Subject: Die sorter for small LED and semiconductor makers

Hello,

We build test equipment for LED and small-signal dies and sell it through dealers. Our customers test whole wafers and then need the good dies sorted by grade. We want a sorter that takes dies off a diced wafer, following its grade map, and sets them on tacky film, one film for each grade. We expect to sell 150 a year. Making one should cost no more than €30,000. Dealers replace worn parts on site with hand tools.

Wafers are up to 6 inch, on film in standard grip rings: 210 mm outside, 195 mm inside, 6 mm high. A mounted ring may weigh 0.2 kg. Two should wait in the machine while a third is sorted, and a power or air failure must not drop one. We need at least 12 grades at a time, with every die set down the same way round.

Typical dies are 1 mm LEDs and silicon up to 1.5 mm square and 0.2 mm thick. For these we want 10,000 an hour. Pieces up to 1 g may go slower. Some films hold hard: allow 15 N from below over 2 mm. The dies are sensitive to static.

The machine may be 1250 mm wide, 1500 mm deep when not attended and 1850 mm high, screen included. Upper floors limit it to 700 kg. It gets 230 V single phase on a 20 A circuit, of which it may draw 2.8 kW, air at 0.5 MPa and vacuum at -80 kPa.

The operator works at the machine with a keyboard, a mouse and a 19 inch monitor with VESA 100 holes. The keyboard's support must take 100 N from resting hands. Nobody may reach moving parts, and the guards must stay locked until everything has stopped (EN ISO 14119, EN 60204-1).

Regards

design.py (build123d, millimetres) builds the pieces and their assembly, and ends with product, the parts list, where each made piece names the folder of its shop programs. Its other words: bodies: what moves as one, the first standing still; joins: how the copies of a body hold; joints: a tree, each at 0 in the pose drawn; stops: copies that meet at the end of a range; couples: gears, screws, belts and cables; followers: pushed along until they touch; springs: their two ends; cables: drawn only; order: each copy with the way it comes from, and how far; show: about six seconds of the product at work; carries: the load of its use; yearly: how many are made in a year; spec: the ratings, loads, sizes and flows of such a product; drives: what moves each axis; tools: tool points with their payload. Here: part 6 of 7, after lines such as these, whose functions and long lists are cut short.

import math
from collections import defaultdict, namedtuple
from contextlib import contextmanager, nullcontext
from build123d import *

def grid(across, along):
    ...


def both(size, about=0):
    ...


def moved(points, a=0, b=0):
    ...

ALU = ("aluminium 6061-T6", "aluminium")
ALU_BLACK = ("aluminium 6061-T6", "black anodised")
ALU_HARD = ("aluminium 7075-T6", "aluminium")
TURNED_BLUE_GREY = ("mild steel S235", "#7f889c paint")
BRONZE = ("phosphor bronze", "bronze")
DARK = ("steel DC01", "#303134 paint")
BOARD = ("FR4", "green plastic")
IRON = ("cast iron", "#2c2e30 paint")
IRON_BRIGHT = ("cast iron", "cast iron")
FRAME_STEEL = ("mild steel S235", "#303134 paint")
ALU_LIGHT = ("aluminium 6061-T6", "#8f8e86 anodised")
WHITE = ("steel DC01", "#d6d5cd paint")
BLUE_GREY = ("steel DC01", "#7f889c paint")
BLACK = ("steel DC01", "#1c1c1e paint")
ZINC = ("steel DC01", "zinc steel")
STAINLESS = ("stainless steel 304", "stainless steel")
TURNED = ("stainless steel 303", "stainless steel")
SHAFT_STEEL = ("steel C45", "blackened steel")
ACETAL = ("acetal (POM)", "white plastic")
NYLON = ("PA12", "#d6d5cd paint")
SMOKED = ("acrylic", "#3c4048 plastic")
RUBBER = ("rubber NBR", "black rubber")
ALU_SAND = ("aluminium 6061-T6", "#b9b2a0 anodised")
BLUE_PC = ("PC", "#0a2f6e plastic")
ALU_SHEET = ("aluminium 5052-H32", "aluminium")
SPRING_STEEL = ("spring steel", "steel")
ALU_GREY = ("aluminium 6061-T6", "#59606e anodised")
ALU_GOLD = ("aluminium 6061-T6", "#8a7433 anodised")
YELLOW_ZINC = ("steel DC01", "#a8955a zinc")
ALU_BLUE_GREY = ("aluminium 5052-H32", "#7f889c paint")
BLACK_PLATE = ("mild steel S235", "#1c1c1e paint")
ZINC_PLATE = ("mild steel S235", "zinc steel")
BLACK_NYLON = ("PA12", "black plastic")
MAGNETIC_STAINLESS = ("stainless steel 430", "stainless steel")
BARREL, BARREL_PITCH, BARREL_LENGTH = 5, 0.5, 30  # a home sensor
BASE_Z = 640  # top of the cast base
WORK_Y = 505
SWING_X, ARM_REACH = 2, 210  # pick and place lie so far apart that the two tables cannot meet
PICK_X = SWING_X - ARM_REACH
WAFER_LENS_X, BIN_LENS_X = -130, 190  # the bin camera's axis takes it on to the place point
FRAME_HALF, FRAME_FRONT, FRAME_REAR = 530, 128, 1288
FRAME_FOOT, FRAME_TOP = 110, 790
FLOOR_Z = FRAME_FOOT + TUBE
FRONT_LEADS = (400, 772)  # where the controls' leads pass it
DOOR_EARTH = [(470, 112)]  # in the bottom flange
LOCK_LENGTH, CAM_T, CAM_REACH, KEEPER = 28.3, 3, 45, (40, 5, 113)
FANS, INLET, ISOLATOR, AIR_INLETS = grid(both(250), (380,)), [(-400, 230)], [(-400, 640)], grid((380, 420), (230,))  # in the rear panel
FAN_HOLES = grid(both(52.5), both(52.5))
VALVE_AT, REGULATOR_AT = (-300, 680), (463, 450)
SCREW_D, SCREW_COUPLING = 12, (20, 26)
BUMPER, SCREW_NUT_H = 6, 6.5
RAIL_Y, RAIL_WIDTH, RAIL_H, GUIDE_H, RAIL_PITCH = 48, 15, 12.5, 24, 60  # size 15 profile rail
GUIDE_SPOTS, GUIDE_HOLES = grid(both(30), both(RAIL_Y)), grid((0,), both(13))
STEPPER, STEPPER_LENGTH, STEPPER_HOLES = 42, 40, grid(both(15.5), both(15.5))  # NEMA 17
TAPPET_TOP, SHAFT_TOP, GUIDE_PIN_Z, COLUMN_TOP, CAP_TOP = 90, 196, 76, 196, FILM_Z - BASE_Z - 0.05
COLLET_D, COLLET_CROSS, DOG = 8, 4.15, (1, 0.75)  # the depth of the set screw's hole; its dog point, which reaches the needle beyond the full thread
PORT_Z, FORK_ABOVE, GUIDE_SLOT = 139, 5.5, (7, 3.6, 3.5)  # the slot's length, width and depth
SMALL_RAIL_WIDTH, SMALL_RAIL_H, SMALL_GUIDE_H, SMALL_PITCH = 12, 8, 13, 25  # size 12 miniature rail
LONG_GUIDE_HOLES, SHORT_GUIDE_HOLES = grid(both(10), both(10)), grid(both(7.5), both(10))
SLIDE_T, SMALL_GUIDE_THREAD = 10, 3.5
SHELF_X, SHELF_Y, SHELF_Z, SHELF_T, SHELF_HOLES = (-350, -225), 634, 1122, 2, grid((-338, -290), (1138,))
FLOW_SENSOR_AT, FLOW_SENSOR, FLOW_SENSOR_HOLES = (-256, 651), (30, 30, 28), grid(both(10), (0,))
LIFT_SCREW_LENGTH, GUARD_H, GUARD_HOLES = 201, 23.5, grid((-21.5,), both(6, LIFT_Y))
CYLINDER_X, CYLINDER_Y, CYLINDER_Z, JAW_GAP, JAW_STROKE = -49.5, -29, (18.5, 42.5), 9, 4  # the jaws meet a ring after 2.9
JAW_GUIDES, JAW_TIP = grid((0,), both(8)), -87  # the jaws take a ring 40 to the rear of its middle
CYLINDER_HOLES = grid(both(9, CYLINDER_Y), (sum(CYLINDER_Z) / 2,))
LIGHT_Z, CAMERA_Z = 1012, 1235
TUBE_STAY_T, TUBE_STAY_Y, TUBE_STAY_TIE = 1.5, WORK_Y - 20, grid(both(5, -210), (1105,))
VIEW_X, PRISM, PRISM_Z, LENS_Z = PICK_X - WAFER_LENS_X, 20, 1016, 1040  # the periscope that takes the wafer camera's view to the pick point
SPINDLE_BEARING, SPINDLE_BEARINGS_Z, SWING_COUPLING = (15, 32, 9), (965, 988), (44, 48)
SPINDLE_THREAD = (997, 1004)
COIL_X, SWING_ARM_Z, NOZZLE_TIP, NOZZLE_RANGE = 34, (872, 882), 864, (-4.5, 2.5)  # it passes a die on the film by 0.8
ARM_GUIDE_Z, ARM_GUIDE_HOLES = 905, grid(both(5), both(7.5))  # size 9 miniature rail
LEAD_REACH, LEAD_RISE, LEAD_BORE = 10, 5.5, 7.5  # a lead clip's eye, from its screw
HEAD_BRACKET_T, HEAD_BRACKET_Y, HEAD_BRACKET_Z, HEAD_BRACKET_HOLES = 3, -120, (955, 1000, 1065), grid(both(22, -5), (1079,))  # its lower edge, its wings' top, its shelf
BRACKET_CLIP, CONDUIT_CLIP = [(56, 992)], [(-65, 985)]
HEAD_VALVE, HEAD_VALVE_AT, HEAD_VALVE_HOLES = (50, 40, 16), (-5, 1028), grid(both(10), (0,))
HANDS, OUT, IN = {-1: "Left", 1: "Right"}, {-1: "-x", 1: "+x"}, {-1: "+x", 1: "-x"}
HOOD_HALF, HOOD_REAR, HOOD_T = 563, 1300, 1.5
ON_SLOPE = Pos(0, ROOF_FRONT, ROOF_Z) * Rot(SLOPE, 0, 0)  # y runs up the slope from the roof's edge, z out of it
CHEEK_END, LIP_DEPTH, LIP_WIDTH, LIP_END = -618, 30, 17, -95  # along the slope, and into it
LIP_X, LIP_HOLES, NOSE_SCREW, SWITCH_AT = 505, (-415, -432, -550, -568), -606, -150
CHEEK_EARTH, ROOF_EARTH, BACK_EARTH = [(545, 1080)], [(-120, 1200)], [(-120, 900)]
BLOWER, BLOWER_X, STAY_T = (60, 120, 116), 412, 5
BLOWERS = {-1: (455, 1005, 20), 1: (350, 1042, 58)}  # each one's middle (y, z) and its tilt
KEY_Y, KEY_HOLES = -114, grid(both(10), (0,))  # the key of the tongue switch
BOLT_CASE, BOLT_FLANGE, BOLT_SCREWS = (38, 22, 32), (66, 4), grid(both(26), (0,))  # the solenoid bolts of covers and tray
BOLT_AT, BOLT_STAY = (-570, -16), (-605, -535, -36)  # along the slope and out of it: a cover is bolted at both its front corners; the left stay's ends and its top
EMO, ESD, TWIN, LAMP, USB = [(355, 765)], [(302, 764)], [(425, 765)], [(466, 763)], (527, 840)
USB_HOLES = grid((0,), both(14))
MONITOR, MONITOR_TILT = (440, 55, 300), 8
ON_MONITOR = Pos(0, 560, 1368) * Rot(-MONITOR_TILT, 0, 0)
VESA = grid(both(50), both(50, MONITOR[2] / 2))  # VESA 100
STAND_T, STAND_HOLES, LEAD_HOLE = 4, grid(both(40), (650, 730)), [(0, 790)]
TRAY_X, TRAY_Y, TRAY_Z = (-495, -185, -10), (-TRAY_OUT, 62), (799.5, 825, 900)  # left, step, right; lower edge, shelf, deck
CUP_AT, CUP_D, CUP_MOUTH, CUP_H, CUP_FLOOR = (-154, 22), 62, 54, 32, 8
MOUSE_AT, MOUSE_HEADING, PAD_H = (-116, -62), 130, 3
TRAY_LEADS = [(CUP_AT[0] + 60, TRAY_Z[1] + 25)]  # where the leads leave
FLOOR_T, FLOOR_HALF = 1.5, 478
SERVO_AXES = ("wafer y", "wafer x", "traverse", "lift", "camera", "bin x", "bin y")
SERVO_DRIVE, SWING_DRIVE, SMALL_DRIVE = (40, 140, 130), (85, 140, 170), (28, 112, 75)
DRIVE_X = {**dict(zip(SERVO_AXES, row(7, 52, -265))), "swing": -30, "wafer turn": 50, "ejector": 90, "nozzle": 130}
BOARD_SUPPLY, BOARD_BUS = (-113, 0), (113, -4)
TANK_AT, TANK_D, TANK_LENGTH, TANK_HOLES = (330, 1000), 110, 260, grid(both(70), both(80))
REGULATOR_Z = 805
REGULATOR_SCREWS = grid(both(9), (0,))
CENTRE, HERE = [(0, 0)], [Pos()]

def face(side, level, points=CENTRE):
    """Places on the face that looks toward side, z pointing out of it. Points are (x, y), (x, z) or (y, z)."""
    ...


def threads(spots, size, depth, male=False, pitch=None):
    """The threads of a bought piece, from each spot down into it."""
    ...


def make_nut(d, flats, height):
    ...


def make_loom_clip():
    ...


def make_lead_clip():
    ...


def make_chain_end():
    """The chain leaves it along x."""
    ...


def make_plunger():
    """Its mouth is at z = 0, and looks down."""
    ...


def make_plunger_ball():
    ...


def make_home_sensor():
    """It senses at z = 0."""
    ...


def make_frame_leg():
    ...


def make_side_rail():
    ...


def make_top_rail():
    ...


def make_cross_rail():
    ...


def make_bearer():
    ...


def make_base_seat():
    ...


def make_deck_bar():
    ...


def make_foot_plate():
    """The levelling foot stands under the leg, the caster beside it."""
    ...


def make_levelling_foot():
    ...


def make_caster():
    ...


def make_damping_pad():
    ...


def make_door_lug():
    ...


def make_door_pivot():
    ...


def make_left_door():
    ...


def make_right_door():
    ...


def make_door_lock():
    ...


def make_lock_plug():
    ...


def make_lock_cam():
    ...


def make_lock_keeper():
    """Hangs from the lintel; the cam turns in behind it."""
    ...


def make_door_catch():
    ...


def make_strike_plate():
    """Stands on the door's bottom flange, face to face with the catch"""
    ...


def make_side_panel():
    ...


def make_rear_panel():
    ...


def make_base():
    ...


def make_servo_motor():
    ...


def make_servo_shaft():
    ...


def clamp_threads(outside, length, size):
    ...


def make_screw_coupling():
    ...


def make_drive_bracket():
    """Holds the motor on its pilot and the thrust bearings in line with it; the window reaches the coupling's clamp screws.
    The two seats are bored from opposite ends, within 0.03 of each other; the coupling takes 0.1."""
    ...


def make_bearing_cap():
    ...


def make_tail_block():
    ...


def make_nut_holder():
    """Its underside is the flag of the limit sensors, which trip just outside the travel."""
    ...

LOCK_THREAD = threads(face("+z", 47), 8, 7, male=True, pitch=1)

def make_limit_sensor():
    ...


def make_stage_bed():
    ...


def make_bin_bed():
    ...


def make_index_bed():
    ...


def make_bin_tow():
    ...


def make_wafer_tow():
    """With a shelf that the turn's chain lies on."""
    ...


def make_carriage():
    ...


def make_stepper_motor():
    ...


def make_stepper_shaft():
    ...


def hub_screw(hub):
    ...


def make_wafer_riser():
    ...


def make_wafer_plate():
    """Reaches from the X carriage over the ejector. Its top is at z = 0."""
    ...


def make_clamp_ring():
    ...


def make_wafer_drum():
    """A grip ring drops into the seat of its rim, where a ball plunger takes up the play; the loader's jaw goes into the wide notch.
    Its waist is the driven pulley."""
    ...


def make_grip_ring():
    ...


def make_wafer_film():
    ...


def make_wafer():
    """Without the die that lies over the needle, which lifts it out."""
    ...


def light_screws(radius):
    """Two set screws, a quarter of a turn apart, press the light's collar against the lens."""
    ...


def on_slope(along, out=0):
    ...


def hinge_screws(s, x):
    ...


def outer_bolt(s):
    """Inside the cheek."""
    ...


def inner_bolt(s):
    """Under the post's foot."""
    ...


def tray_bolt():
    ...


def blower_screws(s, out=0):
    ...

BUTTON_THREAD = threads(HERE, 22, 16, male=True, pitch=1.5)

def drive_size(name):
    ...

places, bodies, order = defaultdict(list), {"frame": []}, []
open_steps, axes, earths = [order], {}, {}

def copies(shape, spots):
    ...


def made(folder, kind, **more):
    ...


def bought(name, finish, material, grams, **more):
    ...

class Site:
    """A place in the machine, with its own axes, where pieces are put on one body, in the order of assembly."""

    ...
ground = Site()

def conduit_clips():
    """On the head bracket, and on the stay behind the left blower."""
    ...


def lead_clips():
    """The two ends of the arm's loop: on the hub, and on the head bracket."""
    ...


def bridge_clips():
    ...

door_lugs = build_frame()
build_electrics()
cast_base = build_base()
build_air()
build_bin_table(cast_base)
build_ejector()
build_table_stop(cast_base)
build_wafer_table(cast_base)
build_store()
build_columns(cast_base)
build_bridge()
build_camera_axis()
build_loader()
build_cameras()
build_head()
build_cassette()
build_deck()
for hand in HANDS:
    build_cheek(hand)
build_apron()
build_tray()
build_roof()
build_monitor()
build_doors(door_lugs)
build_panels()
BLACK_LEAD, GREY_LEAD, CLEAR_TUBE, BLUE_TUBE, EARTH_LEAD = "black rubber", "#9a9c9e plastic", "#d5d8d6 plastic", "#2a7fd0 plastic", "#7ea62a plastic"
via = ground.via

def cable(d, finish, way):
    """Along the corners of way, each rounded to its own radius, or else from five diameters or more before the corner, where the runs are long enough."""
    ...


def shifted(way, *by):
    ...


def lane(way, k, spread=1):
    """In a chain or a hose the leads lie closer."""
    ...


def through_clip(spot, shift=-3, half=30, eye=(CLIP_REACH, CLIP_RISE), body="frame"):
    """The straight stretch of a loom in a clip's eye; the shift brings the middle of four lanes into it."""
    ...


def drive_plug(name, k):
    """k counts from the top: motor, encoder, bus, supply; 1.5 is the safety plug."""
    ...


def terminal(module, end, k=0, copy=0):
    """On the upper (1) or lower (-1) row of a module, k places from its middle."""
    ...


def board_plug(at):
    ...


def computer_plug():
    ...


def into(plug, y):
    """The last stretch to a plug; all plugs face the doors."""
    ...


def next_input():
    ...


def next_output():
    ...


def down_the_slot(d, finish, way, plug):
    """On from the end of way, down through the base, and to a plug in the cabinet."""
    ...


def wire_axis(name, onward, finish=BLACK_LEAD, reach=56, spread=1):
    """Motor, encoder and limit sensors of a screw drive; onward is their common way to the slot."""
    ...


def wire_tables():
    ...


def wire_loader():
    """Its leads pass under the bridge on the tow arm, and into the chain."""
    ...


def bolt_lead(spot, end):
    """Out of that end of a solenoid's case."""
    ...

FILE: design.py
def wire_bridge():
    left = via((-420, 655, 1140), (-520, 655, 1140), (-520, 735, 1130), (-520, 735, 830), (-300, 760, 810))
    right = via((525, 712, 1150), (515, 880, 1100), (0, 880, 1060))
    wire_axis("traverse", via((-410, 650, 1115)) + left)
    wire_axis("camera", via((535, 660, 1272), (535, 715, 1262)) + right[1:], reach=38)
    for k, (lens_x, body) in enumerate(((WAFER_LENS_X, "frame"), (BIN_LENS_X, "camera"))):
        camera, over = Site(Pos(lens_x, WORK_Y, 0), body), via((-39, 590, 1275), (-39, 720, 1280), (-79, 765, 1000))
        light = camera.via((VIEW_X, 25, 1001), (VIEW_X, 45, 1001), (-10, 42, 1060))
        if body == "camera":
            over = via((120, 590, 1278), (105, 660, 1278), (147, 703, 1280)) + through_clip(bridge_clips()[1]) + via((130, 765, 1000))
            light = camera.via((33, 0, 1040), (33, 0, 1070), (18, 34, 1100))
        down_the_slot(6, BLACK_LEAD, camera.via((0, 19, 1265), (0, 50, 1265), (30, 80, 1272)) + over, computer_plug())
        down_the_slot(3, BLACK_LEAD, light + camera.via((10, 36, 1240), (30, 70, 1272)) + lane(over, 3 if k else 1), next_output())
    for s, way in ((-1, left), (1, right)):
        y, z, tilt = BLOWERS[s]
        blower, switch = Site(Pos(s * BLOWER_X, y, z) * Rot(tilt, 0, 0)), Site(ON_SLOPE * Pos(s * (LIP_X - 9), SWITCH_AT, -LIP_DEPTH - HOOD_T))
        loop = via((-480, 370, 945), (-475, 360, 1005), (-522, 370, 1015), (-525, 430, 1045), (-520, 600, 1060))
        if s > 0:
            loop = via((490, 300, 960), (528, 290, 990), (525, 340, 1125), (546, 440, 1130), (548, 660, 1135))
        down_the_slot(5, GREY_LEAD, blower.via((s * 30, -45, -45), (s * 55, -45, -45)) + loop + lane(way[-3:], 4), terminal("Rail terminals", 1, s))
        down_the_slot(5, BLACK_LEAD, switch.via((0, 0, -50), (0, 0, -75)) + via((s * 546, 465, 1165), (s * 548, 620, 1160)) + lane(way[-3:], 5), terminal("Safety relay", 1, s))
        down_the_slot(4, BLACK_LEAD, bolt_lead(outer_bolt(s), 1) + via((s * 546, 465, 1150), (s * 548, 620, 1148)) + lane(way[-3:], 3), terminal("Safety relay", -1, s - 2))


def valve_port(s):
    return via((VALVE_AT[0] + 55, VALVE_AT[1] + 20 * s, BASE_Z + 30), (VALVE_AT[0] + 30, VALVE_AT[1] + 20 * s, BASE_Z + 30))


def valve_outlet(s):
    return via(*((VALVE_AT[0] + 10 * s, VALVE_AT[1], BASE_Z + z) for z in (110, 28)))


def wire_head():
    site = Site(Pos(SWING_X, WORK_Y, 0))
    over = site.via((-20, 125, 1290), (-20, 230, 1290), (-70, 262, 1000))
    for k, (y, z, d) in enumerate(((86, 1195, 11), (63, 1240, 7))):
        down_the_slot(d, BLACK_LEAD, site.via((0, y, z), (0, 130 - 22 * k, z)) + shifted(over, 20 * k, 0, 0), drive_plug("swing", k))
    swing, arm, (x, y), top = site.on("swing"), site.on("nozzle"), FLOW_SENSOR_AT, SHELF_Z + FLOW_SENSOR[2] + 5
    clip, (first, second) = through_clip(bridge_clips()[0], 0), (through_clip(spot, 0, 22) for spot in conduit_clips())
    conduit = first[::-1] + via((-113, 375, 969), (-190, 385, 990), (-296, 390, 986), (-345, 440, 985)) + second[::-1] + via((-350, 590, 1100), (-310, 640, 1183)) + clip
    down = via((-520, 655, 1180), (-535, 705, 1150), (-535, 745, 850), (-300, 765, 825))
    cable(12, BLACK_LEAD, conduit)  # round the head's four leads and its air tube
    hub, held = (through_clip(spot, 0, 16, (LEAD_REACH, LEAD_RISE), body) for spot, body in zip(lead_clips(), ("swing", "frame")))
    loop = hub[::-1] + site.via((40, -50, 1042), (BRACKET_CLIP[0][0] + LEAD_REACH, HEAD_BRACKET_Y - LEAD_RISE, 1042), radius=30) + held[::-1]  # free for the arm's whole swing
    valve, (width, height, _) = site.on(at=face("-y", HEAD_BRACKET_Y, [HEAD_VALVE_AT])[0] * Pos(0, 0, HEAD_VALVE[2] / 2)), HEAD_VALVE
    along = arm.via((0, -ARM_REACH, NOZZLE_TIP + 25), (0, -ARM_REACH, 905), (0, 35 - ARM_REACH, 884.2), (0, -75, 884.2)) + swing.via((21, -50, 895))
    cable(4, BLUE_TUBE, along + shifted(loop, -1.2, -1.2, 0) + valve.via((width / 2 - 7, -58, 0), (width / 2 - 7, -height / 2 - 8, 0)))
    coil = arm.via((6, -COIL_X, 886), (24, -COIL_X, 886))
    encoder = swing.via((17, 18, 906), (32, 18, 906), (32, -25, 906))
    for k, (d, finish, lead, by) in enumerate(((2.5, BLACK_LEAD, coil, (2, -0.7)), (3, GREY_LEAD, encoder, (0.3, 2)))):
        down_the_slot(d, finish, lead + shifted(loop, *by, 0) + lane(conduit + down, k + 1, 0.4), drive_plug("nozzle", k))
        down_the_slot(2.5, GREY_LEAD, valve.via((6 * k - 8, -height / 2, 0), (6 * k - 8, -60, 0)) + lane(conduit + down, k + 4, 0.4), next_output())
    air = valve.via((width / 2 + 8, 0, 0), (75, 0, 12)) + via((125, 340, 990), (150, 295, 945), (110, 300, 950), (40, 368, 966))
    cable(4, CLEAR_TUBE, air + conduit + shifted(down, 0, -6, -6) + valve_outlet(-1))
    vacuum = valve.via((-width / 2 - 8, 0, 0), (-85, 0, 0)) + via((-130, 378, 972), (-189, 392, 991), (-208, 430, 1049), (-210, TUBE_STAY_Y + 4, 1060), (-210, TUBE_STAY_Y + 4, 1150), (-245, 560, 1185), (x + 7, y, 1190), (x + 7, y, top))
    cable(4, BLUE_TUBE, vacuum)
    beside = shifted(clip, 0, -16, 0)
    cable(4, BLUE_TUBE, via((x - 7, y, top), (x - 7, y, 1183)) + beside + lane(down, 3) + valve_outlet(1))
    down_the_slot(3, GREY_LEAD, via((x - FLOW_SENSOR[0] / 2, y, top - 20), (x - 45, y, top - 20)) + lane(beside + down, 2), next_input())


def wire_air():
    rear, (vacuum, air), tank_z = FRAME_REAR - 12.5, (x for x, _ in AIR_INLETS), FLOOR_Z + FLOOR_T + TANK_D / 2 + 14
    (x, y), (valve_x, valve_y) = moved([REGULATOR_AT], 0, -15)[0], VALVE_AT
    beside = via((470, y, 480), (465, y, 560), (502, y, 560), (502, y, 700))
    cable(8, BLUE_TUBE, via((air, rear, 230), (air, 1200, 230), (470, 1120, 240), (470, 700, 480)) + beside + via((x, y, 705), (x, y, REGULATOR_Z - 58)))
    cable(8, CLEAR_TUBE, via((vacuum, rear, 230), (vacuum, 1230, 230), (TANK_AT[0], 1190, tank_z), (TANK_AT[0], TANK_AT[1] + TANK_LENGTH / 2 + 14, tank_z)))
    up = via((-185, 837, 480), (-185, 837, 662), (-362, 780, 652))
    cable(8, CLEAR_TUBE, via((TANK_AT[0], TANK_AT[1] - TANK_LENGTH / 2 - 14, tank_z), (TANK_AT[0], 790, tank_z)) + up + via((-362, valve_y + 22, 649), (valve_x - 37, valve_y + 22, 649)))
    outlet = via((x, y - 15, 793), (x, y - 55, 793), (x, y - 60, 690), (502, y - 60, 660), (502, y - 60, 560), (440, y - 60, 560), (400, 786, 530))
    cable(8, BLUE_TUBE, outlet + shifted(up, 12, 0, 9) + via((-378, 740, 655), (-378, valve_y - 22, 649), (valve_x - 37, valve_y - 22, 649)))
    cable(3, GREY_LEAD, via((x + 9, y - 15, 796), (x + 9, y - 70, 796)) + shifted(outlet[2:-1], 8, -10, 0) + via((420, 350, 480)) + into(next_input(), 400))
    cable(4, CLEAR_TUBE, via((PICK_X, WORK_Y + 24, BASE_Z + PORT_Z), (PICK_X, 570, BASE_Z + PORT_Z), (-243, 600, 760), (-240, 700, 720)) + valve_port(1))
    for k, y in enumerate(both(20, valve_y)):
        down_the_slot(3, GREY_LEAD, via((valve_x - 6 * k, y, BASE_Z + 46), (valve_x - 6 * k, y, 705), (valve_x - 6 * k, 765, 700)), next_output())
    down_the_slot(3, GREY_LEAD, via((valve_x + 15, valve_y + 50, 650), (valve_x + 15, 765, 650)), next_input())


def under_the_deck():
    """Through the deck bar, and down in front of the base."""
    x, z = FRONT_LEADS
    return via((x - 1, 100, z - 3), (x - 1, 205, z - 3), (x, 205, 680), (x, 155, 670), (x, 155, 470), (300, 300, 330))


def wire_front():
    under = under_the_deck()
    controls = ((EMO, 45, terminal("Safety relay", -1, -1)), (TWIN, 45, terminal("Safety relay", -1, 1)), (LAMP, 16, terminal("Rail terminals", -1, 3)), (ESD, 16, terminal("Mains terminals", -1, 2)))
    for k, (((x, z),), y, plug) in enumerate(controls):
        cable(4, GREY_LEAD, via((x, y, z), (x, 80, z)) + lane(under, k) + into(plug, 380 - 6 * k))
    cable(4, BLACK_LEAD, via((USB[0], 28, USB[1]), (USB[0], 70, USB[1]), (470, 150, 810), (460, 205, 800)) + lane(under[2:-1], 4) + via((470, 500, 440), (470, 640, 440)) + into(computer_plug(), 800))
    tray, (hole_x, hole_z) = Site(body="tray"), TRAY_LEADS[0]
    nose = Site(Pos(*MOUSE_AT, TRAY_Z[1] + PAD_H) * Rot(0, 0, MOUSE_HEADING), "tray")
    starts = (nose.via((58, 0, 7), (80, 0, 7)), tray.via((-230, 18, 883), (-230, 45, 883), (-190, 40, 850)), tray.via((*CUP_AT, 865.5), (*CUP_AT, 848)))
    deck = via((-150, 120, 815), (-330, 130, 808), (-440, 225, 810), (-490, 250, 803), (-512, 300, 800), (-512, 725, 800), (-300, 745, 790))
    for k, start in enumerate(starts):
        down_the_slot(3.5, GREY_LEAD, start + tray.via((hole_x + 4 * k - 4, 35, hole_z), (hole_x + 4 * k - 4, 90, hole_z)) + lane(deck, k), computer_plug())
    down_the_slot(4, BLACK_LEAD, bolt_lead(tray_bolt(), 1) + via((-522, 200, 800)) + lane(deck[4:], 3), terminal("Safety relay", 1, -3))
    for s in HANDS:
        lead = Site(inner_bolt(s)).via((0, 0, BOLT_CASE[2])) + via((-1, *on_slope(*BOLT_AT)), (-1, 38, 935), (-1, 42, 878), (-1, 12, 850), (-1, 12, 797), (445, 12, 797), (465, 150, 803), (452, 205, 797))
        cable(4, BLACK_LEAD, shifted(lead, 0, 2 * s, 0) + lane(under[2:], 2 + s) + into(terminal("Safety relay", -1, s / 2), 350 + 3 * s))
    monitor = Site(ON_MONITOR)
    for s, plug in ((-1, computer_plug()), (1, terminal("Branch breakers", 1, -7))):
        down_the_slot(7, BLACK_LEAD, monitor.via((s * 90, MONITOR[1], 80), (s * 90, 110, 80)) + via((s * 5, LEAD_HOLE[0][1], 1420), (s * 5, LEAD_HOLE[0][1], 1000), (-40, 790, 900)), plug)


def link(d, finish, a, b, y=400):
    cable(d, finish, into(a, y)[::-1] + into(b, y))


def wire_cabinet():
    (x, z), (_, top) = INLET[0], ISOLATOR[0]
    cable(10, BLACK_LEAD, via((x, FRAME_REAR + 130, 5), (x, FRAME_REAR + 90, z), (x, 1160, z), (x - 12, 1160, top), (x - 12, FRAME_REAR - 55, top)))
    cable(10, BLACK_LEAD, via((x + 12, FRAME_REAR - 55, top), (x + 12, 1100, top), (x, 1060, 440), (-474, 700, 300), (-474, 450, 300)) + into(terminal("Mains terminals", 1, -1), 450))
    chain = [("Mains terminals", 0), ("Breaker", 0), ("Mains filter", 0), ("Contactor", 0), ("Contactor", 1), ("Branch breakers", 0)]
    for k, ((a, first), (b, second)) in enumerate(zip(chain, chain[1:])):
        link(9, BLACK_LEAD, terminal(a, (-1) ** (k + 1), 1, first), terminal(b, (-1) ** (k + 1), -1, second), 440)
    link(9, BLACK_LEAD, terminal("Mains filter", -1, -2), terminal("Branch breakers", -1, -6), 410)
    link(7, BLACK_LEAD, terminal("Branch breakers", 1, -5), terminal("Power supply", 1, -3), 405)
    for copy in (0, 1):  # coil and mirror contact
        link(4, GREY_LEAD, terminal("Safety relay", 1, -2 * copy), terminal("Contactor", 1, -3, copy), 425 - 5 * copy)
    link(5, GREY_LEAD, terminal("Power supply", 1, 3), terminal("Rail terminals", 1, -4), 420)
    link(4, GREY_LEAD, terminal("Rail terminals", -1, -4), terminal("Safety relay", -1), 420)
    link(5, GREY_LEAD, terminal("Rail terminals", -1, -3), terminal("Contactor", -1, 3), 400)
    link(5, GREY_LEAD, terminal("Contactor", 1, 3), terminal("Contactor", 1, 2, 1), 455)
    link(5, GREY_LEAD, terminal("Rail terminals", 1, 4), board_plug(BOARD_SUPPLY), 440)
    for k in (0, 1):
        link(3, GREY_LEAD, terminal("Safety relay", -1, 1.5 + k / 2), next_input(), 390 + 4 * k)
        link(3, GREY_LEAD, terminal("Safety relay", -1, 2.5 + k / 2), next_output(), 404 + 4 * k)
    for k, name in enumerate(DRIVE_X):
        if drive_size(name) == SMALL_DRIVE:
            link(5, GREY_LEAD, terminal("Contactor", -1, 3, 1), drive_plug(name, 3), 365 - 2 * k)
        else:
            link(9 if name == "swing" else 7, BLACK_LEAD, terminal("Branch breakers", 1, 6 if name == "swing" else k % 3 - 1), drive_plug(name, 3), 365 - 2 * k)
    safe = [terminal("Safety relay", 1, 2)] + [drive_plug(name, 1.5) for name in ("swing", *SERVO_AXES[::-1])]
    for (x0, *first), (x1, *second) in zip(safe, safe[1:]):  # torque off
        link(4, "#e0c020 plastic", (x0 - 3, *first), (x1 + 3, *second), min(first[0], second[0]) - 25)
    for a, b in zip(DRIVE_X, list(DRIVE_X)[1:]):
        (x0, *first), (x1, *second) = drive_plug(a, 2), drive_plug(b, 2)
        link(4, "#6a3f98 plastic", (x0 + 3, *first), (x1 - 3, *second), min(first[0], second[0]) - 25)
    for d, plug, level in ((4, drive_plug("wafer y", 2), 400), (8, board_plug(BOARD_BUS), 420), (7, terminal("Branch breakers", 1, -8), 300)):
        side = math.copysign(474, plug[0])
        cable(d, BLACK_LEAD, into(plug, 390)[::-1] + via((side, 390, level), (side, 700, level)) + into(computer_plug(), 780))
    for x, z in FANS:
        side = math.copysign(474, x)
        cable(3, GREY_LEAD, via((x, FRAME_REAR - 25, z), (x, 1230, z), (side, 1180, z), (side, 430, z - 200)) + into(terminal("Rail terminals", -1, x / 250), 430))


def wire_earths():
    def lug(name, reach=45):
        return earths[name].via((0, 16, 3), (0, reach, 4))

    def earth(way, k, end=-1):
        cable(4, EARTH_LEAD, way + into(terminal("Mains terminals", end, k), 420 + 5 * k))

    for name, way in (("base", via((-180, 835, 668))), ("roof", via((-120, 1245, 1000), (-120, 900, 900))), ("hood back", via((-120, 1200, 850), (-120, 900, 850)))):
        down_the_slot(4, EARTH_LEAD, lug(name) + way, terminal("Mains terminals", 1, 0))
    under = under_the_deck()
    earth(lug("frame") + via((385, 190, 765)) + lane(under[2:], 5), 2, 1)
    earth(lug("apron") + via((455, 150, 805), (445, 205, 795)) + lane(under[2:], 5), 1, 1)
    earth(lug("plate") + via((-385, 480, 185)), 1)
    earth(lug("floor", 70) + via((-474, 750, 175), (-474, 480, 175)), -2)
    earth(lug("rear panel", 70) + via((-440, 1230, 370), (-474, 700, 315), (-474, 470, 315)), -2, 1)
    for s, hand in HANDS.items():
        y, forward = CHEEK_EARTH[0][1], via((s * 470, 440, 200), (s * 400, 420, 170))
        earth(lug(hand + " cheek", 40) + via((s * 465, y, FRAME_TOP + 8), (s * 465, y, 400), (s * 470, 700, 340)) + forward, (s - 1) / 2)
        earth(lug(hand + " panel") + via((s * 478, 650, 320)) + lane(forward, 2), (s - 3) / 2)
        x, leaf = s * (DOOR_EARTH[0][0] - 45), hand.lower() + " door"
        earth(lug(leaf) + Site(body=leaf).via((x, DOOR_EARTH[0][1], 200)) + via((s * 400, 200, 270), (s * 330, 260, 260), (s * 400, 330, 168), (-370, 400, 168)), 1 + s / 4)


for wire in (wire_tables, wire_loader, wire_bridge, wire_head, wire_air, wire_front, wire_cabinet, wire_earths):
    wire()


pieces = {
    "Loom clip": bought("rubber-lined P-clip 15 for M4", "zinc steel", "steel", 7),
    "Lead clip": bought("rubber-lined P-clip 7.5 for M3", "zinc steel", "steel", 1.8),
    "Chain end": bought("end link of an energy chain 12 x 32, bend radius 55", "black plastic", "plastic", 6),
    "Turn chain end": bought("end link of an energy chain 12 x 32, bend radius 38", "black plastic", "plastic", 6),
    "Frame leg": made("frame_leg", FRAME_STEEL),
    "Side rail": made("side_rail", FRAME_STEEL),
    "Top rail": made("top_rail", FRAME_STEEL),
    "Cross rail": made("cross_rail", FRAME_STEEL),
    "Bearer": made("bearer", FRAME_STEEL),
    "Base seat": made("base_seat", FRAME_STEEL),
    "Deck bar": made("deck_bar", FRAME_STEEL),
    "Foot plate": made("foot_plate", FRAME_STEEL),
    "Levelling foot": bought("levelling foot M16 x 110 with rubber pad", "zinc steel", "steel", 520, threads=threads(face("+z", 135), 16, 100, male=True)),
    "Caster": bought("swivel caster 65 mm, 200 kg, plate 58 x 58", "#3a3a3c paint", "steel", 620),
    "Damping pad": made("damping_pad", RUBBER),
    "Door lug": made("door_lug", FRAME_STEEL),
    "Door pivot": bought("socket set screw M8 x 10 with a long dog point 5.5 x 9", "blackened steel", "steel", 4, threads=threads(face("+z", 10), 8, 10, male=True)),
    "Left door": made("left_door", WHITE),
    "Right door": made("right_door", WHITE),
    "Door lock": bought("quarter-turn cam lock M19", "#1a1a1a paint", "zinc", 30, threads=threads(face("+z", 0), 19, 26, male=True, pitch=1)),
    "Lock plug": bought("quarter-turn cam lock M19", "#1a1a1a paint", "zinc", 25, threads=threads(face("-z", 0.1 - LOCK_LENGTH - CAM_T), 4, 10)),
    "Lock cam": bought("straight cam 45 x 3 for a cam lock, 6 square", "zinc steel", "steel", 22),
    "Lock keeper": made("lock_keeper", FRAME_STEEL),
    "Door catch": bought("magnetic door catch, 40 N", "white plastic", "plastic", 12),
    "Strike plate": made("strike_plate", WHITE),
    "Side panel": made("side_panel", WHITE),
    "Rear panel": made("rear_panel", DARK),
    "Base": made("base", IRON),
    "Servo motor": bought("AC servo motor 100 W 200 V, 0.32 N m, 20-bit absolute encoder", "#202124 paint", "aluminium", 450),
    "Servo shaft": bought("AC servo motor 100 W 200 V, 0.32 N m, 20-bit absolute encoder", "steel", "steel", 26),
    "Screw coupling": bought("clamping disc coupling 20 x 26, bores 8 and 6", "aluminium", "aluminium", 16, threads=clamp_threads(*SCREW_COUPLING, 2.5)),
    "Drive bracket": made("drive_bracket", ALU_BLACK),
    "Bearing cap": made("bearing_cap", STAINLESS),
    "Tail block": made("tail_block", ALU_BLACK),
    "Nut holder": made("nut_holder", ALU),
    "Limit sensor": bought("flat inductive proximity sensor 24 V, NPN", "#d8691e plastic", "plastic", 6),
    "Home sensor": bought("inductive proximity sensor M5 x 0.5, 24 V, NPN", "stainless steel", "steel", 3, threads=threads(HERE, BARREL, BARREL_LENGTH, male=True, pitch=BARREL_PITCH)),
    "Sensor nut": {"bought": "ISO4035 M5x0.5"},
    "Stage bed": made("stage_bed", ALU_BLACK),
    "Bin bed": made("bin_bed", ALU_BLACK),
    "Index bed": made("index_bed", ALU_BLACK),
    "Bin tow": made("bin_tow", ZINC),
    "Wafer tow": made("wafer_tow", ZINC),
    "Carriage": made("carriage", ALU_BLACK),
    "Stepper motor": bought("closed-loop stepper motor NEMA 17, 0.45 N m, 1.7 A, with encoder", "#2a2b2e paint", "steel", 330, threads=threads(face("+z", 0, STEPPER_HOLES), 3, 5)),
    "Stepper shaft": bought("closed-loop stepper motor NEMA 17, 0.45 N m, 1.7 A, with encoder", "steel", "steel", 8),
    "Wafer riser": made("wafer_riser", ALU_BLACK),
    "Wafer plate": made("wafer_plate", ALU_SAND),
    "Clamp ring": made("clamp_ring", STAINLESS),
    "Wafer drum": made("wafer_drum", ALU_BLACK),
    "Plunger": bought("ball plunger M4, 2.5 to 5 N", "stainless steel", "steel", 0.6, threads=threads(face("-z", 0), 4, 9, male=True)),
    "Plunger ball": bought("ball plunger M4, 2.5 to 5 N", "steel", "steel", 0.06),
    "Grip ring": bought("grip ring for 6 inch wafers, 210 x 195 x 6", "#c9ccce plastic", "plastic", 38, prop=True),
    "Wafer film": bought("blue dicing film, expanded on its ring", "#1f6fb5 plastic", "plastic", 3, prop=True, flexible=True),
    "Wafer": bought("diced 6 inch wafer", "#6d7078 paint", "glass", 12, prop=True),
    "Table spacer": made("table_spacer", ALU_BLACK),
    "Nest plate": made("nest_plate", ALU_BLACK),
    "Thrust pin": bought("sprung side-thrust pin, body 6 x 7, 10 N", "steel", "aluminium", 0.6),
    "Bin block": made("bin_block", BLUE_PC),
    "Bin film": bought("blue film, tacky on both sides, 100 x 51", "#0f4f80 plastic", "plastic", 0.6, flexible=True),
    "Ejector body": made("ejector_body", ALU),
    "Jack block": made("jack_block", ALU),
    "Bearing spacer": made("bearing_spacer", ALU),
    "Ejector motor plate": made("ejector_motor_plate", ALU_SHEET),
    "Camshaft": made("camshaft", SHAFT_STEEL),
    "Tappet": made("tappet", TURNED, threads=threads(face("+z", TAPPET_TOP), 4, 6.5)),
    "Ejector shaft": bought("hardened and ground shaft 6 g6 x 106, both ends M4", "steel", "steel", 25, threads=threads(face("+z", TAPPET_TOP), 4, 6, male=True) + threads(face("-z", SHAFT_TOP), 4, 6, male=True)),
    "Ejector spring": made("ejector_spring", SPRING_STEEL),
    "Ejector column": made("ejector_column", TURNED, threads=threads(face("+z", COLUMN_TOP), 16, 8, male=True, pitch=1)),
    "Tappet bush": made("tappet_bush", BRONZE),
    "Guide bush": made("guide_bush", BRONZE),
    "Cap shim": bought("shim ring DIN 988 16 x 22 x 0.5", "steel", "steel", 0.7),
    "Cap seal": {"bought": "ORING 13.5x1.5"},
    "Needle collet": made("needle_collet", TURNED, threads=threads(face("-z", 0), 4, 6)),
    "Needle": bought("carbide ejector needle 0.7 x 17", "steel", "steel", 0.05),
    "Ejector cap": made("ejector_cap", TURNED, threads=threads(face("-z", COLUMN_TOP - 8), 16, 8, pitch=1)),
    "Film seal": bought("silicone lip seal for a 20 mm ejector cap", "#b5533c plastic", "silicone", 0.8),
    "Air fitting": bought("push-in fitting M5 for 4 mm tube", "nickel", "brass", 4, threads=threads(HERE, 5, 4, male=True)),
    "Stop post": made("stop_post", ALU),
    "Stop arm": made("stop_arm", ALU),
    "Stop ring": bought("urethane ring bumper 57 x 49 x 6", "#c98a2b plastic", "rubber", 5),
    "Store stand": made("store_stand", ALU_LIGHT),
    "Store floor": made("store_floor", ALU_BLACK),
    "Cassette floor": made("cassette_floor", MAGNETIC_STAINLESS),
    "Store side": made("store_side", ALU_BLACK),
    "Column": made("column", IRON),
    "Bridge": made("bridge", IRON_BRIGHT),
    "End plate": made("end_plate", STAINLESS),
    "Sensor shelf": made("sensor_shelf", BLACK),
    "Flow sensor": bought("air flow sensor 24 V, 3 litres a minute, with two push-in ports", "#1f4fa0 plastic", "plastic", 35, threads=threads(face("-z", 0, FLOW_SENSOR_HOLES), 3, 7)),
    "Chain trough": made("chain_trough", BLACK),
    "Loader carriage": made("loader_carriage", ALU_GREY),
    "Tow arm": made("tow_arm", ZINC),
    "Lift head": made("lift_head", ALU_BLACK),
    "Belt guard": made("belt_guard", BLACK_NYLON),
    "Lift screw": bought("ground ball screw 12 x 5, 245 long", "steel", "steel", 185, threads=threads(face("-z", -21), 8, 7, male=True, pitch=1) + threads(face("+z", LIFT_SCREW_LENGTH), 5, 10)),
    "Lift slide": made("lift_slide", ALU),

    "Gripper body": made("gripper_body", ALU_GOLD),
    "Jaw cylinder": bought("guided air cylinder 12 x 4 with two guide rods, spring return", "aluminium", "aluminium", 32, threads=threads(face("+x", 12.5, [(y - CYLINDER_Y, z - CYLINDER_Z[0]) for y, z in CYLINDER_HOLES]), 3, 6)),
    "Jaw rod": bought("guided air cylinder 12 x 4 with two guide rods, spring return", "steel", "steel", 17, threads=threads(face("-z", -3.5, JAW_GUIDES), 3, 7)),
    "Upper jaw": made("upper_jaw", ALU),
    "Camera carriage": made("camera_carriage", ALU),
    "Camera spacer": made("camera_spacer", ALU_BLACK),
    "Camera arm": made("camera_arm", ALU),
    "Lens clamp": made("lens_clamp", ALU),
    "Zoom lens": bought("zoom lens 0.35 to 2.25 x, working distance 170 to 260, C mount", "#131315 paint", "aluminium", 330, threads=threads(face("+z", CAMERA_Z + 4), 25.4, 4, male=True, pitch=0.794)),
    "Camera": bought("machine vision camera, 1.3 megapixel, 12 V over its cable", "#c8c8c8 paint", "aluminium", 85, threads=threads(face("-z", 0), 25.4, 6, pitch=0.794)),
    "Ring light": bought("LED ring and coaxial light 24 V 4 W", "#14161c paint", "aluminium", 150, threads=threads(light_screws(22), 4, 7)),
    "Periscope body": made("periscope_body", ALU_BLACK),
    "Periscope cover": made("periscope_cover", BLACK),
    "Prism": bought("right-angle glass prism 20 mm", "clear", "glass", 10),
    "Flat light": bought("flat LED ring light 50 mm, 24 V 4 W", "#14161c paint", "aluminium", 40),
    "Swing motor": bought("AC servo motor 1.3 kW 200 V, 8.3 N m at 1500 rpm, 20-bit absolute encoder", "#1d1e21 paint", "aluminium", 6600),
    "Swing shaft": bought("AC servo motor 1.3 kW 200 V, 8.3 N m at 1500 rpm, 20-bit absolute encoder", "steel", "steel", 350),
    "Head plate": made("head_plate", ALU_BLACK),
    "Head cheek": made("head_cheek", ALU_BLACK),
    "Swing buffer": bought("urethane buffer 12 x 12 on an M4 stud", "#c98a2b plastic", "rubber", 3, threads=threads(HERE, 4, 10, male=True)),
    "Spindle housing": made("spindle_housing", ALU_BLACK),
    "Spindle": made("spindle", SHAFT_STEEL, threads=threads(face("+z", SPINDLE_THREAD[1]), 15, 7, male=True, pitch=1)),
    "Swing hub": made("swing_hub", ALU_BLACK),
    "Swing arm": made("swing_arm", ALU_HARD),
    "Spring anchor": bought("spring anchor M3 with an eye", "steel", "steel", 0.8, threads=threads(HERE, 3, 6, male=True)),
    "Arm spring": made("arm_spring", SPRING_STEEL),
    "Coil magnet": bought("voice coil actuator 22 mm, 6 N, 24 V 1 A, stroke 8", "steel", "steel", 60, threads=threads(HERE, 4, 6)),
    "Voice coil": bought("voice coil actuator 22 mm, 6 N, 24 V 1 A, stroke 8", "copper", "copper", 12, threads=threads(face("-z", 0), 3, 6)),
    "Lift encoder": bought("optical linear encoder head 5 V, 1 um", "#222326 plastic", "plastic", 4),
    "Lift scale": bought("encoder scale strip 4 x 20, self-adhesive", "#c9a227 paint", "steel", 0.2),
    "Nozzle": bought("carbide pick-up nozzle, shank 3.5, bore 0.5", "steel", "steel", 1.4),
    "Head bracket": made("head_bracket", BLACK),
    "Head valve": bought("vacuum and blow-off valve unit 24 V 2 x 1 W, 3 ms, with a needle throttle", "#d0d0cb plastic", "plastic", 55),
    "Conduit stay": made("conduit_stay", BLACK),
    "Tube stay": made("tube_stay", YELLOW_ZINC),
    "Duct cover": made("duct_cover", YELLOW_ZINC),
    "Right cheek": made("right_cheek", WHITE),
    "Left cheek": made("left_cheek", WHITE),
    "Right nose": made("right_nose", NYLON),
    "Left nose": made("left_nose", NYLON),
    "Tapping screw": {"bought": "TAPPING 2.9x9.5"},
    "Wall rib": made("wall_rib", WHITE),
    "Side ledge": made("side_ledge", WHITE),
    "Roof": made("roof", WHITE),
    "Right track": made("right_track", WHITE),
    "Left track": made("left_track", WHITE),
    "Hood back": made("hood_back", DARK),
    "Bay cover": made("bay_cover", ALU_BLUE_GREY),
    "Cover window": made("cover_window", SMOKED),
    "Cover skirt": made("cover_skirt", ALU_BLUE_GREY),
    "Cover axle": made("cover_axle", TURNED),
    "Axle washer": bought("large washer ISO 7093, 4.3 x 12 x 1", "zinc steel", "steel", 0.8),
    "Hinge case": bought("torque hinge insert 7 N m, a slip fit on an 8 mm hexagon shaft", "zinc steel", "zinc", 80, threads=threads(hinge_screws(1, 10), 4, 20)),
    "Hinge core": bought("torque hinge insert 7 N m, a slip fit on an 8 mm hexagon shaft", "steel", "steel", 12),
    "Cover slider": made("cover_slider", ZINC),
    "Cover shoe": made("cover_shoe", ACETAL),
    "Cover rest": made("cover_rest", ACETAL),
    "Cover switch": bought("miniature tongue switch, two contacts, 24 V", "#b4b4b0 plastic", "plastic", 60, threads=threads(face("+z", 0, grid((0,), both(15))), 3, 8)),
    "Switch key": bought("angled key of a tongue switch", "stainless steel", "steel", 30, threads=threads(face("+x", 0, KEY_HOLES), 4, 5)),
    "Bolt case": bought("solenoid bolt lock 24 V 6 W, stroke 20, holds 1000 N, with two contacts that close when it is thrown", "zinc steel", "steel", 120,
                        threads=threads(face("-z", 0, BOLT_SCREWS), 4, BOLT_FLANGE[1])),
    "Guard bolt": bought("solenoid bolt lock 24 V 6 W, stroke 20, holds 1000 N, with two contacts that close when it is thrown", "stainless steel", "steel", 13),
    "Post": made("post", WHITE),
    "Post foot": made("post_foot", BLUE_GREY),
    "Post tongue": made("post_tongue", WHITE),
    "Post stay": made("post_stay", BLUE_GREY),
    "Bolt stay": made("bolt_stay", BLUE_GREY),
    "Apron": made("apron", BLUE_GREY),
    "Bay guard": made("bay_guard", BLUE_GREY),
    "Apron end": made("apron_end", BLUE_GREY),
    "Bay wall": made("bay_wall", BLUE_GREY),
    "Apron stay": made("apron_stay", BLUE_GREY),
    "Control plate": made("control_plate", BLUE_GREY),
    "Control skirt": made("control_skirt", BLUE_GREY),
    "Sill": made("sill", BLUE_GREY),
    "Sill fixture": made("sill_fixture", ALU),
    "Fixture pad": bought("self-adhesive rubber pad 21 x 45 x 3", "black rubber", "rubber", 3.5),
    "Right blower stay": made("right_blower_stay", BLACK_PLATE),
    "Left blower stay": made("left_blower_stay", BLACK_PLATE),
    "Blower case": bought("ionising blower 24 V 10 W", "#c4c4bf plastic", "plastic", 250, threads=threads(blower_screws(1) + blower_screws(-1), 4, 6)),
    "Blower core": bought("ionising blower 24 V 10 W", "#26292e plastic", "plastic", 300),
    "Monitor": bought("19 inch LCD monitor 230 V 25 W", "#101012 plastic", "plastic", 2400, threads=threads(face("+y", MONITOR[1], VESA), 4, 8)),
    "Screen": bought("19 inch LCD monitor 230 V 25 W", "#1d3550 plastic", "glass", 700),
    "Monitor stand": made("monitor_stand", BLACK_PLATE),
    "Deck": made("deck", WHITE),
    "Tray floor": made("tray_floor", BLUE_GREY),
    "Tray shell": made("tray_shell", BLUE_GREY),
    "Mouse shelf": made("mouse_shelf", BLUE_GREY),
    "Keyboard bed": made("keyboard_bed", BLUE_GREY),
    "Mouse pad": made("mouse_pad", RUBBER),
    "Joystick cup": made("joystick_cup", TURNED_BLUE_GREY, threads=threads(face("+z", CUP_FLOOR), 16, CUP_FLOOR, pitch=1)),
    "Joystick": bought("miniature thumb joystick 5 V, M16", "#121214 plastic", "plastic", 10, threads=threads(HERE, 16, 8, male=True, pitch=1)),
    "Keyboard": bought("compact keyboard, USB, 5 V", "#ddd6c2 plastic", "plastic", 400),
    "Mouse": bought("wheel mouse, USB, 5 V", "#e4e0c4 plastic", "plastic", 85),
    "Mouse wheel": bought("wheel mouse, USB, 5 V", "#77797c plastic", "plastic", 3),
    "Stop collar": bought("emergency stop button 22 mm, latching, with guard ring", "#d9c21a plastic", "plastic", 30, threads=BUTTON_THREAD),
    "Stop mushroom": bought("emergency stop button 22 mm, latching, with guard ring", "#b8281e plastic", "plastic", 14),
    "Twin button": bought("twin push button 22 mm with lamp, 24 V", "#c9b98f plastic", "plastic", 22, threads=BUTTON_THREAD),
    "USB socket": bought("panel USB A socket on a lead", "#18181a plastic", "plastic", 9, threads=threads(face("+z", 0, USB_HOLES), 3, 6)),
    "Cabinet floor": made("cabinet_floor", ZINC),
    "Earth lug": bought("ring terminal M4 for 2.5 mm2", "tin", "copper", 1.2),
    "Mounting plate": made("mounting_plate", ZINC),
    "Mounting rail": bought("top hat rail 35 x 7.5", "zinc steel", "steel", 160),
    "Interface board": made("interface_board", BOARD),
    "Computer": bought("industrial computer 230 V 300 W with motion, camera and I/O cards", "#c2bfb4 paint", "steel", 9500),
    "Vacuum tank": bought("vacuum tank 2 litres with two push-in ports", "#3f6aa0 paint", "steel", 1800),
    "Valve block": bought("manifold of two solenoid valves 24 V 1 W, one normally open behind a non-return valve, with two plain outlets and a vacuum sensor", "#d0d0cb plastic", "aluminium", 240),
    "Regulator stand": made("regulator_stand", ZINC_PLATE),
    "Regulator": bought("air filter regulator 0.5 MPa with pressure switch 24 V", "#cfd0cc plastic", "plastic", 90, threads=threads(face("+y", 0, REGULATOR_SCREWS), 4, 8)),
    "Regulator knob": bought("air filter regulator 0.5 MPa with pressure switch 24 V", "#1f4fa0 plastic", "plastic", 10),
    "Fan": bought("filter fan 120 x 25 with finger guard, 24 V 4 W", "black plastic", "plastic", 180, threads=threads(face("-z", 0, FAN_HOLES), 4, 8)),
    "Isolator handle": bought("handle of a lockable mains isolator, 22 mm", "#c8281e plastic", "plastic", 45, threads=BUTTON_THREAD),
    "Clinch nut M4": {"bought": "CLINCH M4"},
    "Clinch stud M4x10": {"bought": "STUD M4x10"},
    "Nut M4": {"bought": "ISO4032 M4"},
    "Nut M16": {"bought": "ISO4032 M16"},
    "Thin nut M8": {"bought": "ISO4035 M8x1"},
    "Pivot lock nut": {"bought": "ISO4035 M8"},
    "Door washer": {"bought": "NYLON M6"},
    "Washer M5": {"bought": "ISO7089 M5"},
    "Door stop": {"bought": "ISO2338 6x16"},
    "Lock nut": bought("nut of the cam lock, M19 x 1", "zinc steel", "steel", 5, threads=threads(face("+z", 4), 19, 4, pitch=1)),
    "Short screw": bought("ground ball screw 12 x 5, 256 long", "steel", "steel", 190, threads=LOCK_THREAD),
    "Short nut": bought("ground ball screw 12 x 5, 256 long", "steel", "steel", 110),
    "Bin screw": bought("ground ball screw 12 x 5, 306 long", "steel", "steel", 235, threads=LOCK_THREAD),
    "Bin nut": bought("ground ball screw 12 x 5, 306 long", "steel", "steel", 110),
    "Index screw": bought("ground ball screw 12 x 5, 576 long", "steel", "steel", 460, threads=LOCK_THREAD),
    "Index nut": bought("ground ball screw 12 x 5, 576 long", "steel", "steel", 110),
    "Loader screw": bought("ground ball screw 12 x 10, 766 long", "steel", "steel", 640, threads=LOCK_THREAD),
    "Loader nut": bought("ground ball screw 12 x 10, 766 long", "steel", "steel", 110),
    "Thrust outer ring": bought("matched pair of angular contact ball bearings 708 DB, 8 x 22 x 14", "steel", "steel", 18),
    "Thrust inner ring": bought("matched pair of angular contact ball bearings 708 DB, 8 x 22 x 14", "steel", "steel", 7),
    "Screw lock nut": bought("bearing lock nut M8 x 1 with a locking insert, 14 x 6.5", "blackened steel", "steel", 6, threads=threads(face("+z", SCREW_NUT_H), 8, SCREW_NUT_H, pitch=1)),
    "Outer ring 626": {"bought": "BEARING 626"},
    "Inner ring 626": {"bought": "BEARING 626"},
    "Bumper": bought("urethane ring bumper 26 x 20 x 6", "#c98a2b plastic", "rubber", 1.6),
    "Stage rail": bought("linear guide size 15", "steel", "steel", 320),
    "Bin rail": bought("linear guide size 15", "steel", "steel", 385),
    "Index rail": bought("linear guide size 15", "steel", "steel", 710),
    "Guide block 15": bought("linear guide size 15", "steel", "steel", 90, threads=threads(face("+z", GUIDE_H, GUIDE_HOLES), 4, 6)),
    "Turn pulley": bought("timing pulley HTD 5M, 16 teeth, bore 5", "aluminium", "aluminium", 19, threads=threads(hub_screw(18), 3, 6.5)),
    "Turn belt": bought("timing belt HTD 5M, 750 long, 9 wide", "black rubber", "rubber", 18),
    "Motor pulley": bought("timing pulley GT2, 20 teeth, bore 5", "aluminium", "aluminium", 5, threads=threads(hub_screw(15), 3, 5)),
    "Cam pulley": bought("timing pulley GT2, 40 teeth, bore 8", "aluminium", "aluminium", 15, threads=threads(hub_screw(18), 3, 5)),
    "Ejector belt": bought("timing belt GT2, 164 long, 6 wide", "black rubber", "rubber", 1.1),
    "Ring bearing outer": bought("sealed thin-section four-point ball bearing 200 x 216 x 8", "steel", "steel", 150),
    "Ring bearing inner": bought("sealed thin-section four-point ball bearing 200 x 216 x 8", "steel", "steel", 150),
    "Outer ring 688": {"bought": "BEARING 688"},
    "Inner ring 688": {"bought": "BEARING 688"},
    "Outer ring 623": {"bought": "BEARING 623"},
    "Inner ring 623": {"bought": "BEARING 623"},
    "Roller pin": {"bought": "ISO2338 3x10"},
    "Dowel 3x8": {"bought": "ISO2338 3x8"},
    "Dowel 5x16": {"bought": "ISO2338 5x16"},
    "Dowel 6x20": {"bought": "ISO2338 6x20"},
    "Diamond pin": bought("hardened diamond locating pin, shank 6 m6 x 10, head 5.97 x 10", "steel", "steel", 3.3),
    "Small diamond pin": bought("hardened diamond locating pin, shank 5 m6 x 8, head 4.97 x 8", "steel", "steel", 1.8),
    "Guide pin": bought("dowel pin 3.5 x 20, m6", "steel", "steel", 1.5),
    "Loader rail": bought("miniature linear guide size 12", "steel", "steel", 540),
    "Camera rail": bought("miniature linear guide size 12", "steel", "steel", 230),
    "Lift rail": bought("miniature linear guide size 12", "steel", "steel", 120),
    "Long block 12": bought("miniature linear guide size 12", "steel", "steel", 54, threads=threads(face("+z", SMALL_GUIDE_H, LONG_GUIDE_HOLES), 3, SMALL_GUIDE_THREAD)),
    "Short block 12": bought("miniature linear guide size 12", "steel", "steel", 36, threads=threads(face("+z", SMALL_GUIDE_H, SHORT_GUIDE_HOLES), 3, SMALL_GUIDE_THREAD)),
    "Stop washer": bought("large washer ISO 7093, 5.3 x 15 x 1.2", "zinc steel", "steel", 1.5),
    "Lift nut": bought("ground ball screw 12 x 5, 245 long", "steel", "steel", 110),
    "Braked motor": bought("AC servo motor 100 W 200 V with 24 V spring brake, 0.32 N m, 20-bit absolute encoder", "#202124 paint", "aluminium", 680),
    "Braked shaft": bought("AC servo motor 100 W 200 V with 24 V spring brake, 0.32 N m, 20-bit absolute encoder", "steel", "steel", 26),
    "Screw pulley": bought("timing pulley GT3, 24 teeth, bore 6", "aluminium", "aluminium", 13, threads=threads(hub_screw(16), 3, 5)),
    "Lift pulley": bought("timing pulley GT3, 24 teeth, bore 8", "aluminium", "aluminium", 13, threads=threads(hub_screw(18), 3, 5)),
    "Lift belt": bought("timing belt GT3, 168 long, 9 wide", "black rubber", "rubber", 2.4),
    "Focus ring": bought("zoom lens 0.35 to 2.25 x, working distance 170 to 260, C mount", "aluminium", "aluminium", 9),
    "Swing coupling": bought("clamping disc coupling 44 x 48, bores 14 and 22", "aluminium", "aluminium", 140, threads=clamp_threads(*SWING_COUPLING, 4)),
    "Spindle outer ring": bought("sealed angular contact ball bearing 7002, 15 x 32 x 9", "steel", "steel", 24),
    "Spindle inner ring": bought("sealed angular contact ball bearing 7002, 15 x 32 x 9", "steel", "steel", 9),
    "Spindle nut": bought("precision lock nut M15 x 1", "blackened steel", "steel", 9, threads=threads(face("+z", 6), 15, 6, pitch=1)),
    "Arm rail": bought("miniature linear guide size 9", "steel", "steel", 17),
    "Arm block": bought("miniature linear guide size 9", "steel", "steel", 16, threads=threads(face("+z", 10, ARM_GUIDE_HOLES), 3, 3)),
    "Grommet": bought("rubber grommet for a 30 hole in 2 mm sheet", "black rubber", "rubber", 4),
    "Tray grommet": bought("rubber grommet for a 20 hole in 1.5 mm sheet", "black rubber", "rubber", 2),
    "Post spacer": bought("spacer sleeve 9 x 4.3 x 3.5", "zinc steel", "steel", 1.3),
    "Slide track": bought("push-to-open telescopic ball slide 35 x 12.7, 230 long, 190 travel", "zinc steel", "steel", 220),
    "Slide runner": bought("push-to-open telescopic ball slide 35 x 12.7, 230 long, 190 travel", "zinc steel", "steel", 110),
    "Panel nut M16": bought("panel nut M16 x 1", "nickel", "brass", 4, threads=threads(face("+z", 4), 16, 4, pitch=1)),
    "Start cap": bought("twin push button 22 mm with lamp, 24 V", "#1d8f78 plastic", "plastic", 1.3),
    "Stop cap": bought("twin push button 22 mm with lamp, 24 V", "#cc3a30 plastic", "plastic", 1.3),
    "Contact block": bought("ring nut with two contacts, 24 V 2 A, for a 22 mm button", "#2a2a2c plastic", "plastic", 30, threads=threads(face("-z", 0), 22, 18, pitch=1.5)),
    "Power lamp": bought("LED panel lamp 24 V, M8", "#d0204a plastic", "plastic", 3, threads=threads(HERE, 8, 10, male=True, pitch=1)),
    "Strap socket": bought("4 mm socket for a wrist strap, 1 megohm, M8", "#18181a plastic", "plastic", 3, threads=threads(HERE, 8, 10, male=True, pitch=1)),
    "Earth stud": {"bought": "STUD M4x10"},
    "Toothed washer": bought("toothed lock washer DIN 6798 A 4.3", "zinc steel", "steel", 0.2),
    "Servo drive": bought("servo drive 100 W, 230 V in, 1.1 A rated, 3.5 A peak, safe torque off", "#2b2d31 plastic", "plastic", 800),
    "Swing drive": bought("servo drive 1.5 kW, 230 V in, 11.6 A rated, 28 A peak, safe torque off", "#2b2d31 plastic", "plastic", 2200),
    "Stepper drive": bought("closed-loop stepper drive 24 V 3 A", "#2b2d31 plastic", "plastic", 230),
    "Coil amplifier": bought("voice coil amplifier 24 V, 1 A rated, 3 A peak", "#2b2d31 plastic", "plastic", 230),
    "Mains terminals": bought("clip-on terminal block 250 V 32 A with earth terminals", "#8c8f93 plastic", "plastic", 60),
    "Breaker": bought("clip-on circuit breaker with 30 mA earth-leakage trip, two poles, 230 V 20 A", "#d8d8d4 plastic", "plastic", 230),
    "Mains filter": bought("clip-on mains filter 250 V 25 A", "#b0b2b4 plastic", "plastic", 450),
    "Contactor": bought("clip-on contactor, three poles and a mirror contact, 230 V 25 A, coil 24 V", "#3a3c40 plastic", "plastic", 350),
    "Branch breakers": bought("three clip-on circuit breakers, two poles, 230 V, of 6, 10 and 16 A", "#d8d8d4 plastic", "plastic", 690),
    "Safety relay": bought("clip-on two-channel safety relay 24 V for six inputs, with delayed outputs and two of 2 A for guard bolts", "#e0c020 plastic", "plastic", 200),
    "Power supply": bought("clip-on power supply 230 V to 24 V 10 A", "#b0b2b4 plastic", "plastic", 1000),
    "Rail terminals": bought("clip-on fused terminal block 24 V 10 A", "#8c8f93 plastic", "plastic", 120),
    "Standoff": {"bought": "STANDOFF M3x12"},
    "Isolator": bought("mains isolator switch, two poles, 230 V 25 A", "#2a2a2c plastic", "plastic", 130, threads=threads(face("-z", 0), 22, 18, pitch=1.5)),
    "Panel nut M22": bought("lock nut M22 x 1.5", "grey plastic", "plastic", 2, threads=threads(face("+z", 6), 22, 6, pitch=1.5)),
    "Cable gland": bought("cable gland M22 x 1.5 with strain relief", "grey plastic", "plastic", 11, threads=threads(HERE, 22, 14, male=True, pitch=1.5)),
    "Air inlet": bought("push-in bulkhead union M16 for 8 mm tube", "nickel", "brass", 40, threads=threads(HERE, 16, 14, male=True, pitch=1)),
    "Button screw M3x6": {"bought": "ISO7380 M3x6"},
    "Button screw M3x8": {"bought": "ISO7380 M3x8"},
    "Button screw M4x6": {"bought": "ISO7380 M4x6"},
    "Button screw M4x8": {"bought": "ISO7380 M4x8"},
    "Button screw M4x10": {"bought": "ISO7380 M4x10"},
    "Button screw M4x12": {"bought": "ISO7380 M4x12"},
    "Button screw M5x8": {"bought": "ISO7380 M5x8"},
    "Button screw M5x10": {"bought": "ISO7380 M5x10"},
    "Button screw M5x12": {"bought": "ISO7380 M5x12"},
    "Button screw M5x14": {"bought": "ISO7380 M5x14"},
    "Cap screw M2.5x8": {"bought": "ISO4762 M2.5x8"},
    "Cap screw M2.5x10": {"bought": "ISO4762 M2.5x10"},
    "Cap screw M3x8": {"bought": "ISO4762 M3x8"},
    "Cap screw M3x10": {"bought": "ISO4762 M3x10"},
    "Cap screw M3x12": {"bought": "ISO4762 M3x12"},
    "Cap screw M3x16": {"bought": "ISO4762 M3x16"},
    "Cap screw M3x20": {"bought": "ISO4762 M3x20"},
    "Cap screw M3x25": {"bought": "ISO4762 M3x25"},
    "Cap screw M4x10": {"bought": "ISO4762 M4x10"},
    "Cap screw M4x12": {"bought": "ISO4762 M4x12"},
    "Cap screw M4x14": {"bought": "ISO4762 M4x14"},
    "Cap screw M4x16": {"bought": "ISO4762 M4x16"},
    "Cap screw M4x20": {"bought": "ISO4762 M4x20"},
    "Cap screw M4x35": {"bought": "ISO4762 M4x35"},
    "Cap screw M4x40": {"bought": "ISO4762 M4x40"},
    "Cap screw M5x12": {"bought": "ISO4762 M5x12"},
    "Cap screw M5x14": {"bought": "ISO4762 M5x14"},
    "Cap screw M5x18": {"bought": "ISO4762 M5x18"},
    "Cap screw M5x20": {"bought": "ISO4762 M5x20"},
    "Cap screw M5x25": {"bought": "ISO4762 M5x25"},
    "Cap screw M5x40": {"bought": "ISO4762 M5x40"},
    "Cap screw M5x55": {"bought": "ISO4762 M5x55"},
    "Cap screw M5x90": {"bought": "ISO4762 M5x90"},
    "Cap screw M6x12": {"bought": "ISO4762 M6x12"},
    "Cap screw M6x35": {"bought": "ISO4762 M6x35"},
    "Cap screw M8x25": {"bought": "ISO4762 M8x25"},
    "Cap screw M8x30": {"bought": "ISO4762 M8x30"},
    "Cap screw M8x70": {"bought": "ISO4762 M8x70"},
    "Cap screw M10x170": {"bought": "ISO4762 M10x170"},
    "Set screw M3x4": {"bought": "ISO4026 M3x4"},
    "Set screw M2x3": bought("dog-point set screw ISO 4028, M2 x 3", "steel", "steel", 0.04, threads=threads(HERE, 2, 3 - DOG[1], male=True)),
    "Set screw M4x8": {"bought": "ISO4026 M4x8"},
    "Set screw M4x16": {"bought": "ISO4026 M4x16"},
}

if __name__ == "__main__":
    assembly = Compound(children=[
        *copies(make_loom_clip(), places["Loom clip"]),  # Loom clip
        *copies(make_lead_clip(), places["Lead clip"]),  # Lead clip
        *copies(make_chain_end(), places["Chain end"]),  # Chain end
        *copies(make_chain_end(), places["Turn chain end"]),  # Turn chain end
        *copies(make_frame_leg(), places["Frame leg"]),  # Frame leg
        *copies(make_side_rail(), places["Side rail"]),  # Side rail
        *copies(make_top_rail(), places["Top rail"]),  # Top rail
        *copies(make_cross_rail(), places["Cross rail"]),  # Cross rail
        *copies(make_bearer(), places["Bearer"]),  # Bearer
        *copies(make_base_seat(), places["Base seat"]),  # Base seat
        *copies(make_deck_bar(), places["Deck bar"]),  # Deck bar
        *copies(make_foot_plate(), places["Foot plate"]),  # Foot plate
        *copies(make_levelling_foot(), places["Levelling foot"]),  # Levelling foot
        *copies(make_caster(), places["Caster"]),  # Caster
        *copies(make_damping_pad(), places["Damping pad"]),  # Damping pad
        *copies(make_door_lug(), places["Door lug"]),  # Door lug
        *copies(make_door_pivot(), places["Door pivot"]),  # Door pivot
        *copies(make_left_door(), places["Left door"]),  # Left door
        *copies(make_right_door(), places["Right door"]),  # Right door
        *copies(make_door_lock(), places["Door lock"]),  # Door lock
        *copies(make_lock_plug(), places["Lock plug"]),  # Lock plug
        *copies(make_lock_cam(), places["Lock cam"]),  # Lock cam
        *copies(make_lock_keeper(), places["Lock keeper"]),  # Lock keeper
        *copies(make_door_catch(), places["Door catch"]),  # Door catch
        *copies(make_strike_plate(), places["Strike plate"]),  # Strike plate
        *copies(make_side_panel(), places["Side panel"]),  # Side panel
        *copies(make_rear_panel(), places["Rear panel"]),  # Rear panel
        *copies(make_base(), places["Base"]),  # Base
        *copies(make_servo_motor(), places["Servo motor"]),  # Servo motor
        *copies(make_servo_shaft(), places["Servo shaft"]),  # Servo shaft
        *copies(make_screw_coupling(), places["Screw coupling"]),  # Screw coupling
        *copies(make_drive_bracket(), places["Drive bracket"]),  # Drive bracket
        *copies(make_bearing_cap(), places["Bearing cap"]),  # Bearing cap
        *copies(make_tail_block(), places["Tail block"]),  # Tail block
        *copies(make_nut_holder(), places["Nut holder"]),  # Nut holder
        *copies(make_limit_sensor(), places["Limit sensor"]),  # Limit sensor
        *copies(make_home_sensor(), places["Home sensor"]),  # Home sensor
        *copies(make_nut(BARREL, 8, 2.7), places["Sensor nut"]),  # Sensor nut
        *copies(make_stage_bed(), places["Stage bed"]),  # Stage bed
        *copies(make_bin_bed(), places["Bin bed"]),  # Bin bed
        *copies(make_index_bed(), places["Index bed"]),  # Index bed
        *copies(make_bin_tow(), places["Bin tow"]),  # Bin tow
        *copies(make_wafer_tow(), places["Wafer tow"]),  # Wafer tow
        *copies(make_carriage(), places["Carriage"]),  # Carriage
        *copies(make_stepper_motor(), places["Stepper motor"]),  # Stepper motor
        *copies(make_stepper_shaft(), places["Stepper shaft"]),  # Stepper shaft
        *copies(make_wafer_riser(), places["Wafer riser"]),  # Wafer riser
        *copies(make_wafer_plate(), places["Wafer plate"]),  # Wafer plate
        *copies(make_clamp_ring(), places["Clamp ring"]),  # Clamp ring
        *copies(make_wafer_drum(), places["Wafer drum"]),  # Wafer drum
        *copies(make_plunger(), places["Plunger"]),  # Plunger
        *copies(make_plunger_ball(), places["Plunger ball"]),  # Plunger ball
        *copies(make_grip_ring(), places["Grip ring"]),  # Grip ring
        *copies(make_wafer_film(), places["Wafer film"]),  # Wafer film
        *copies(make_wafer(), places["Wafer"]),  # Wafer
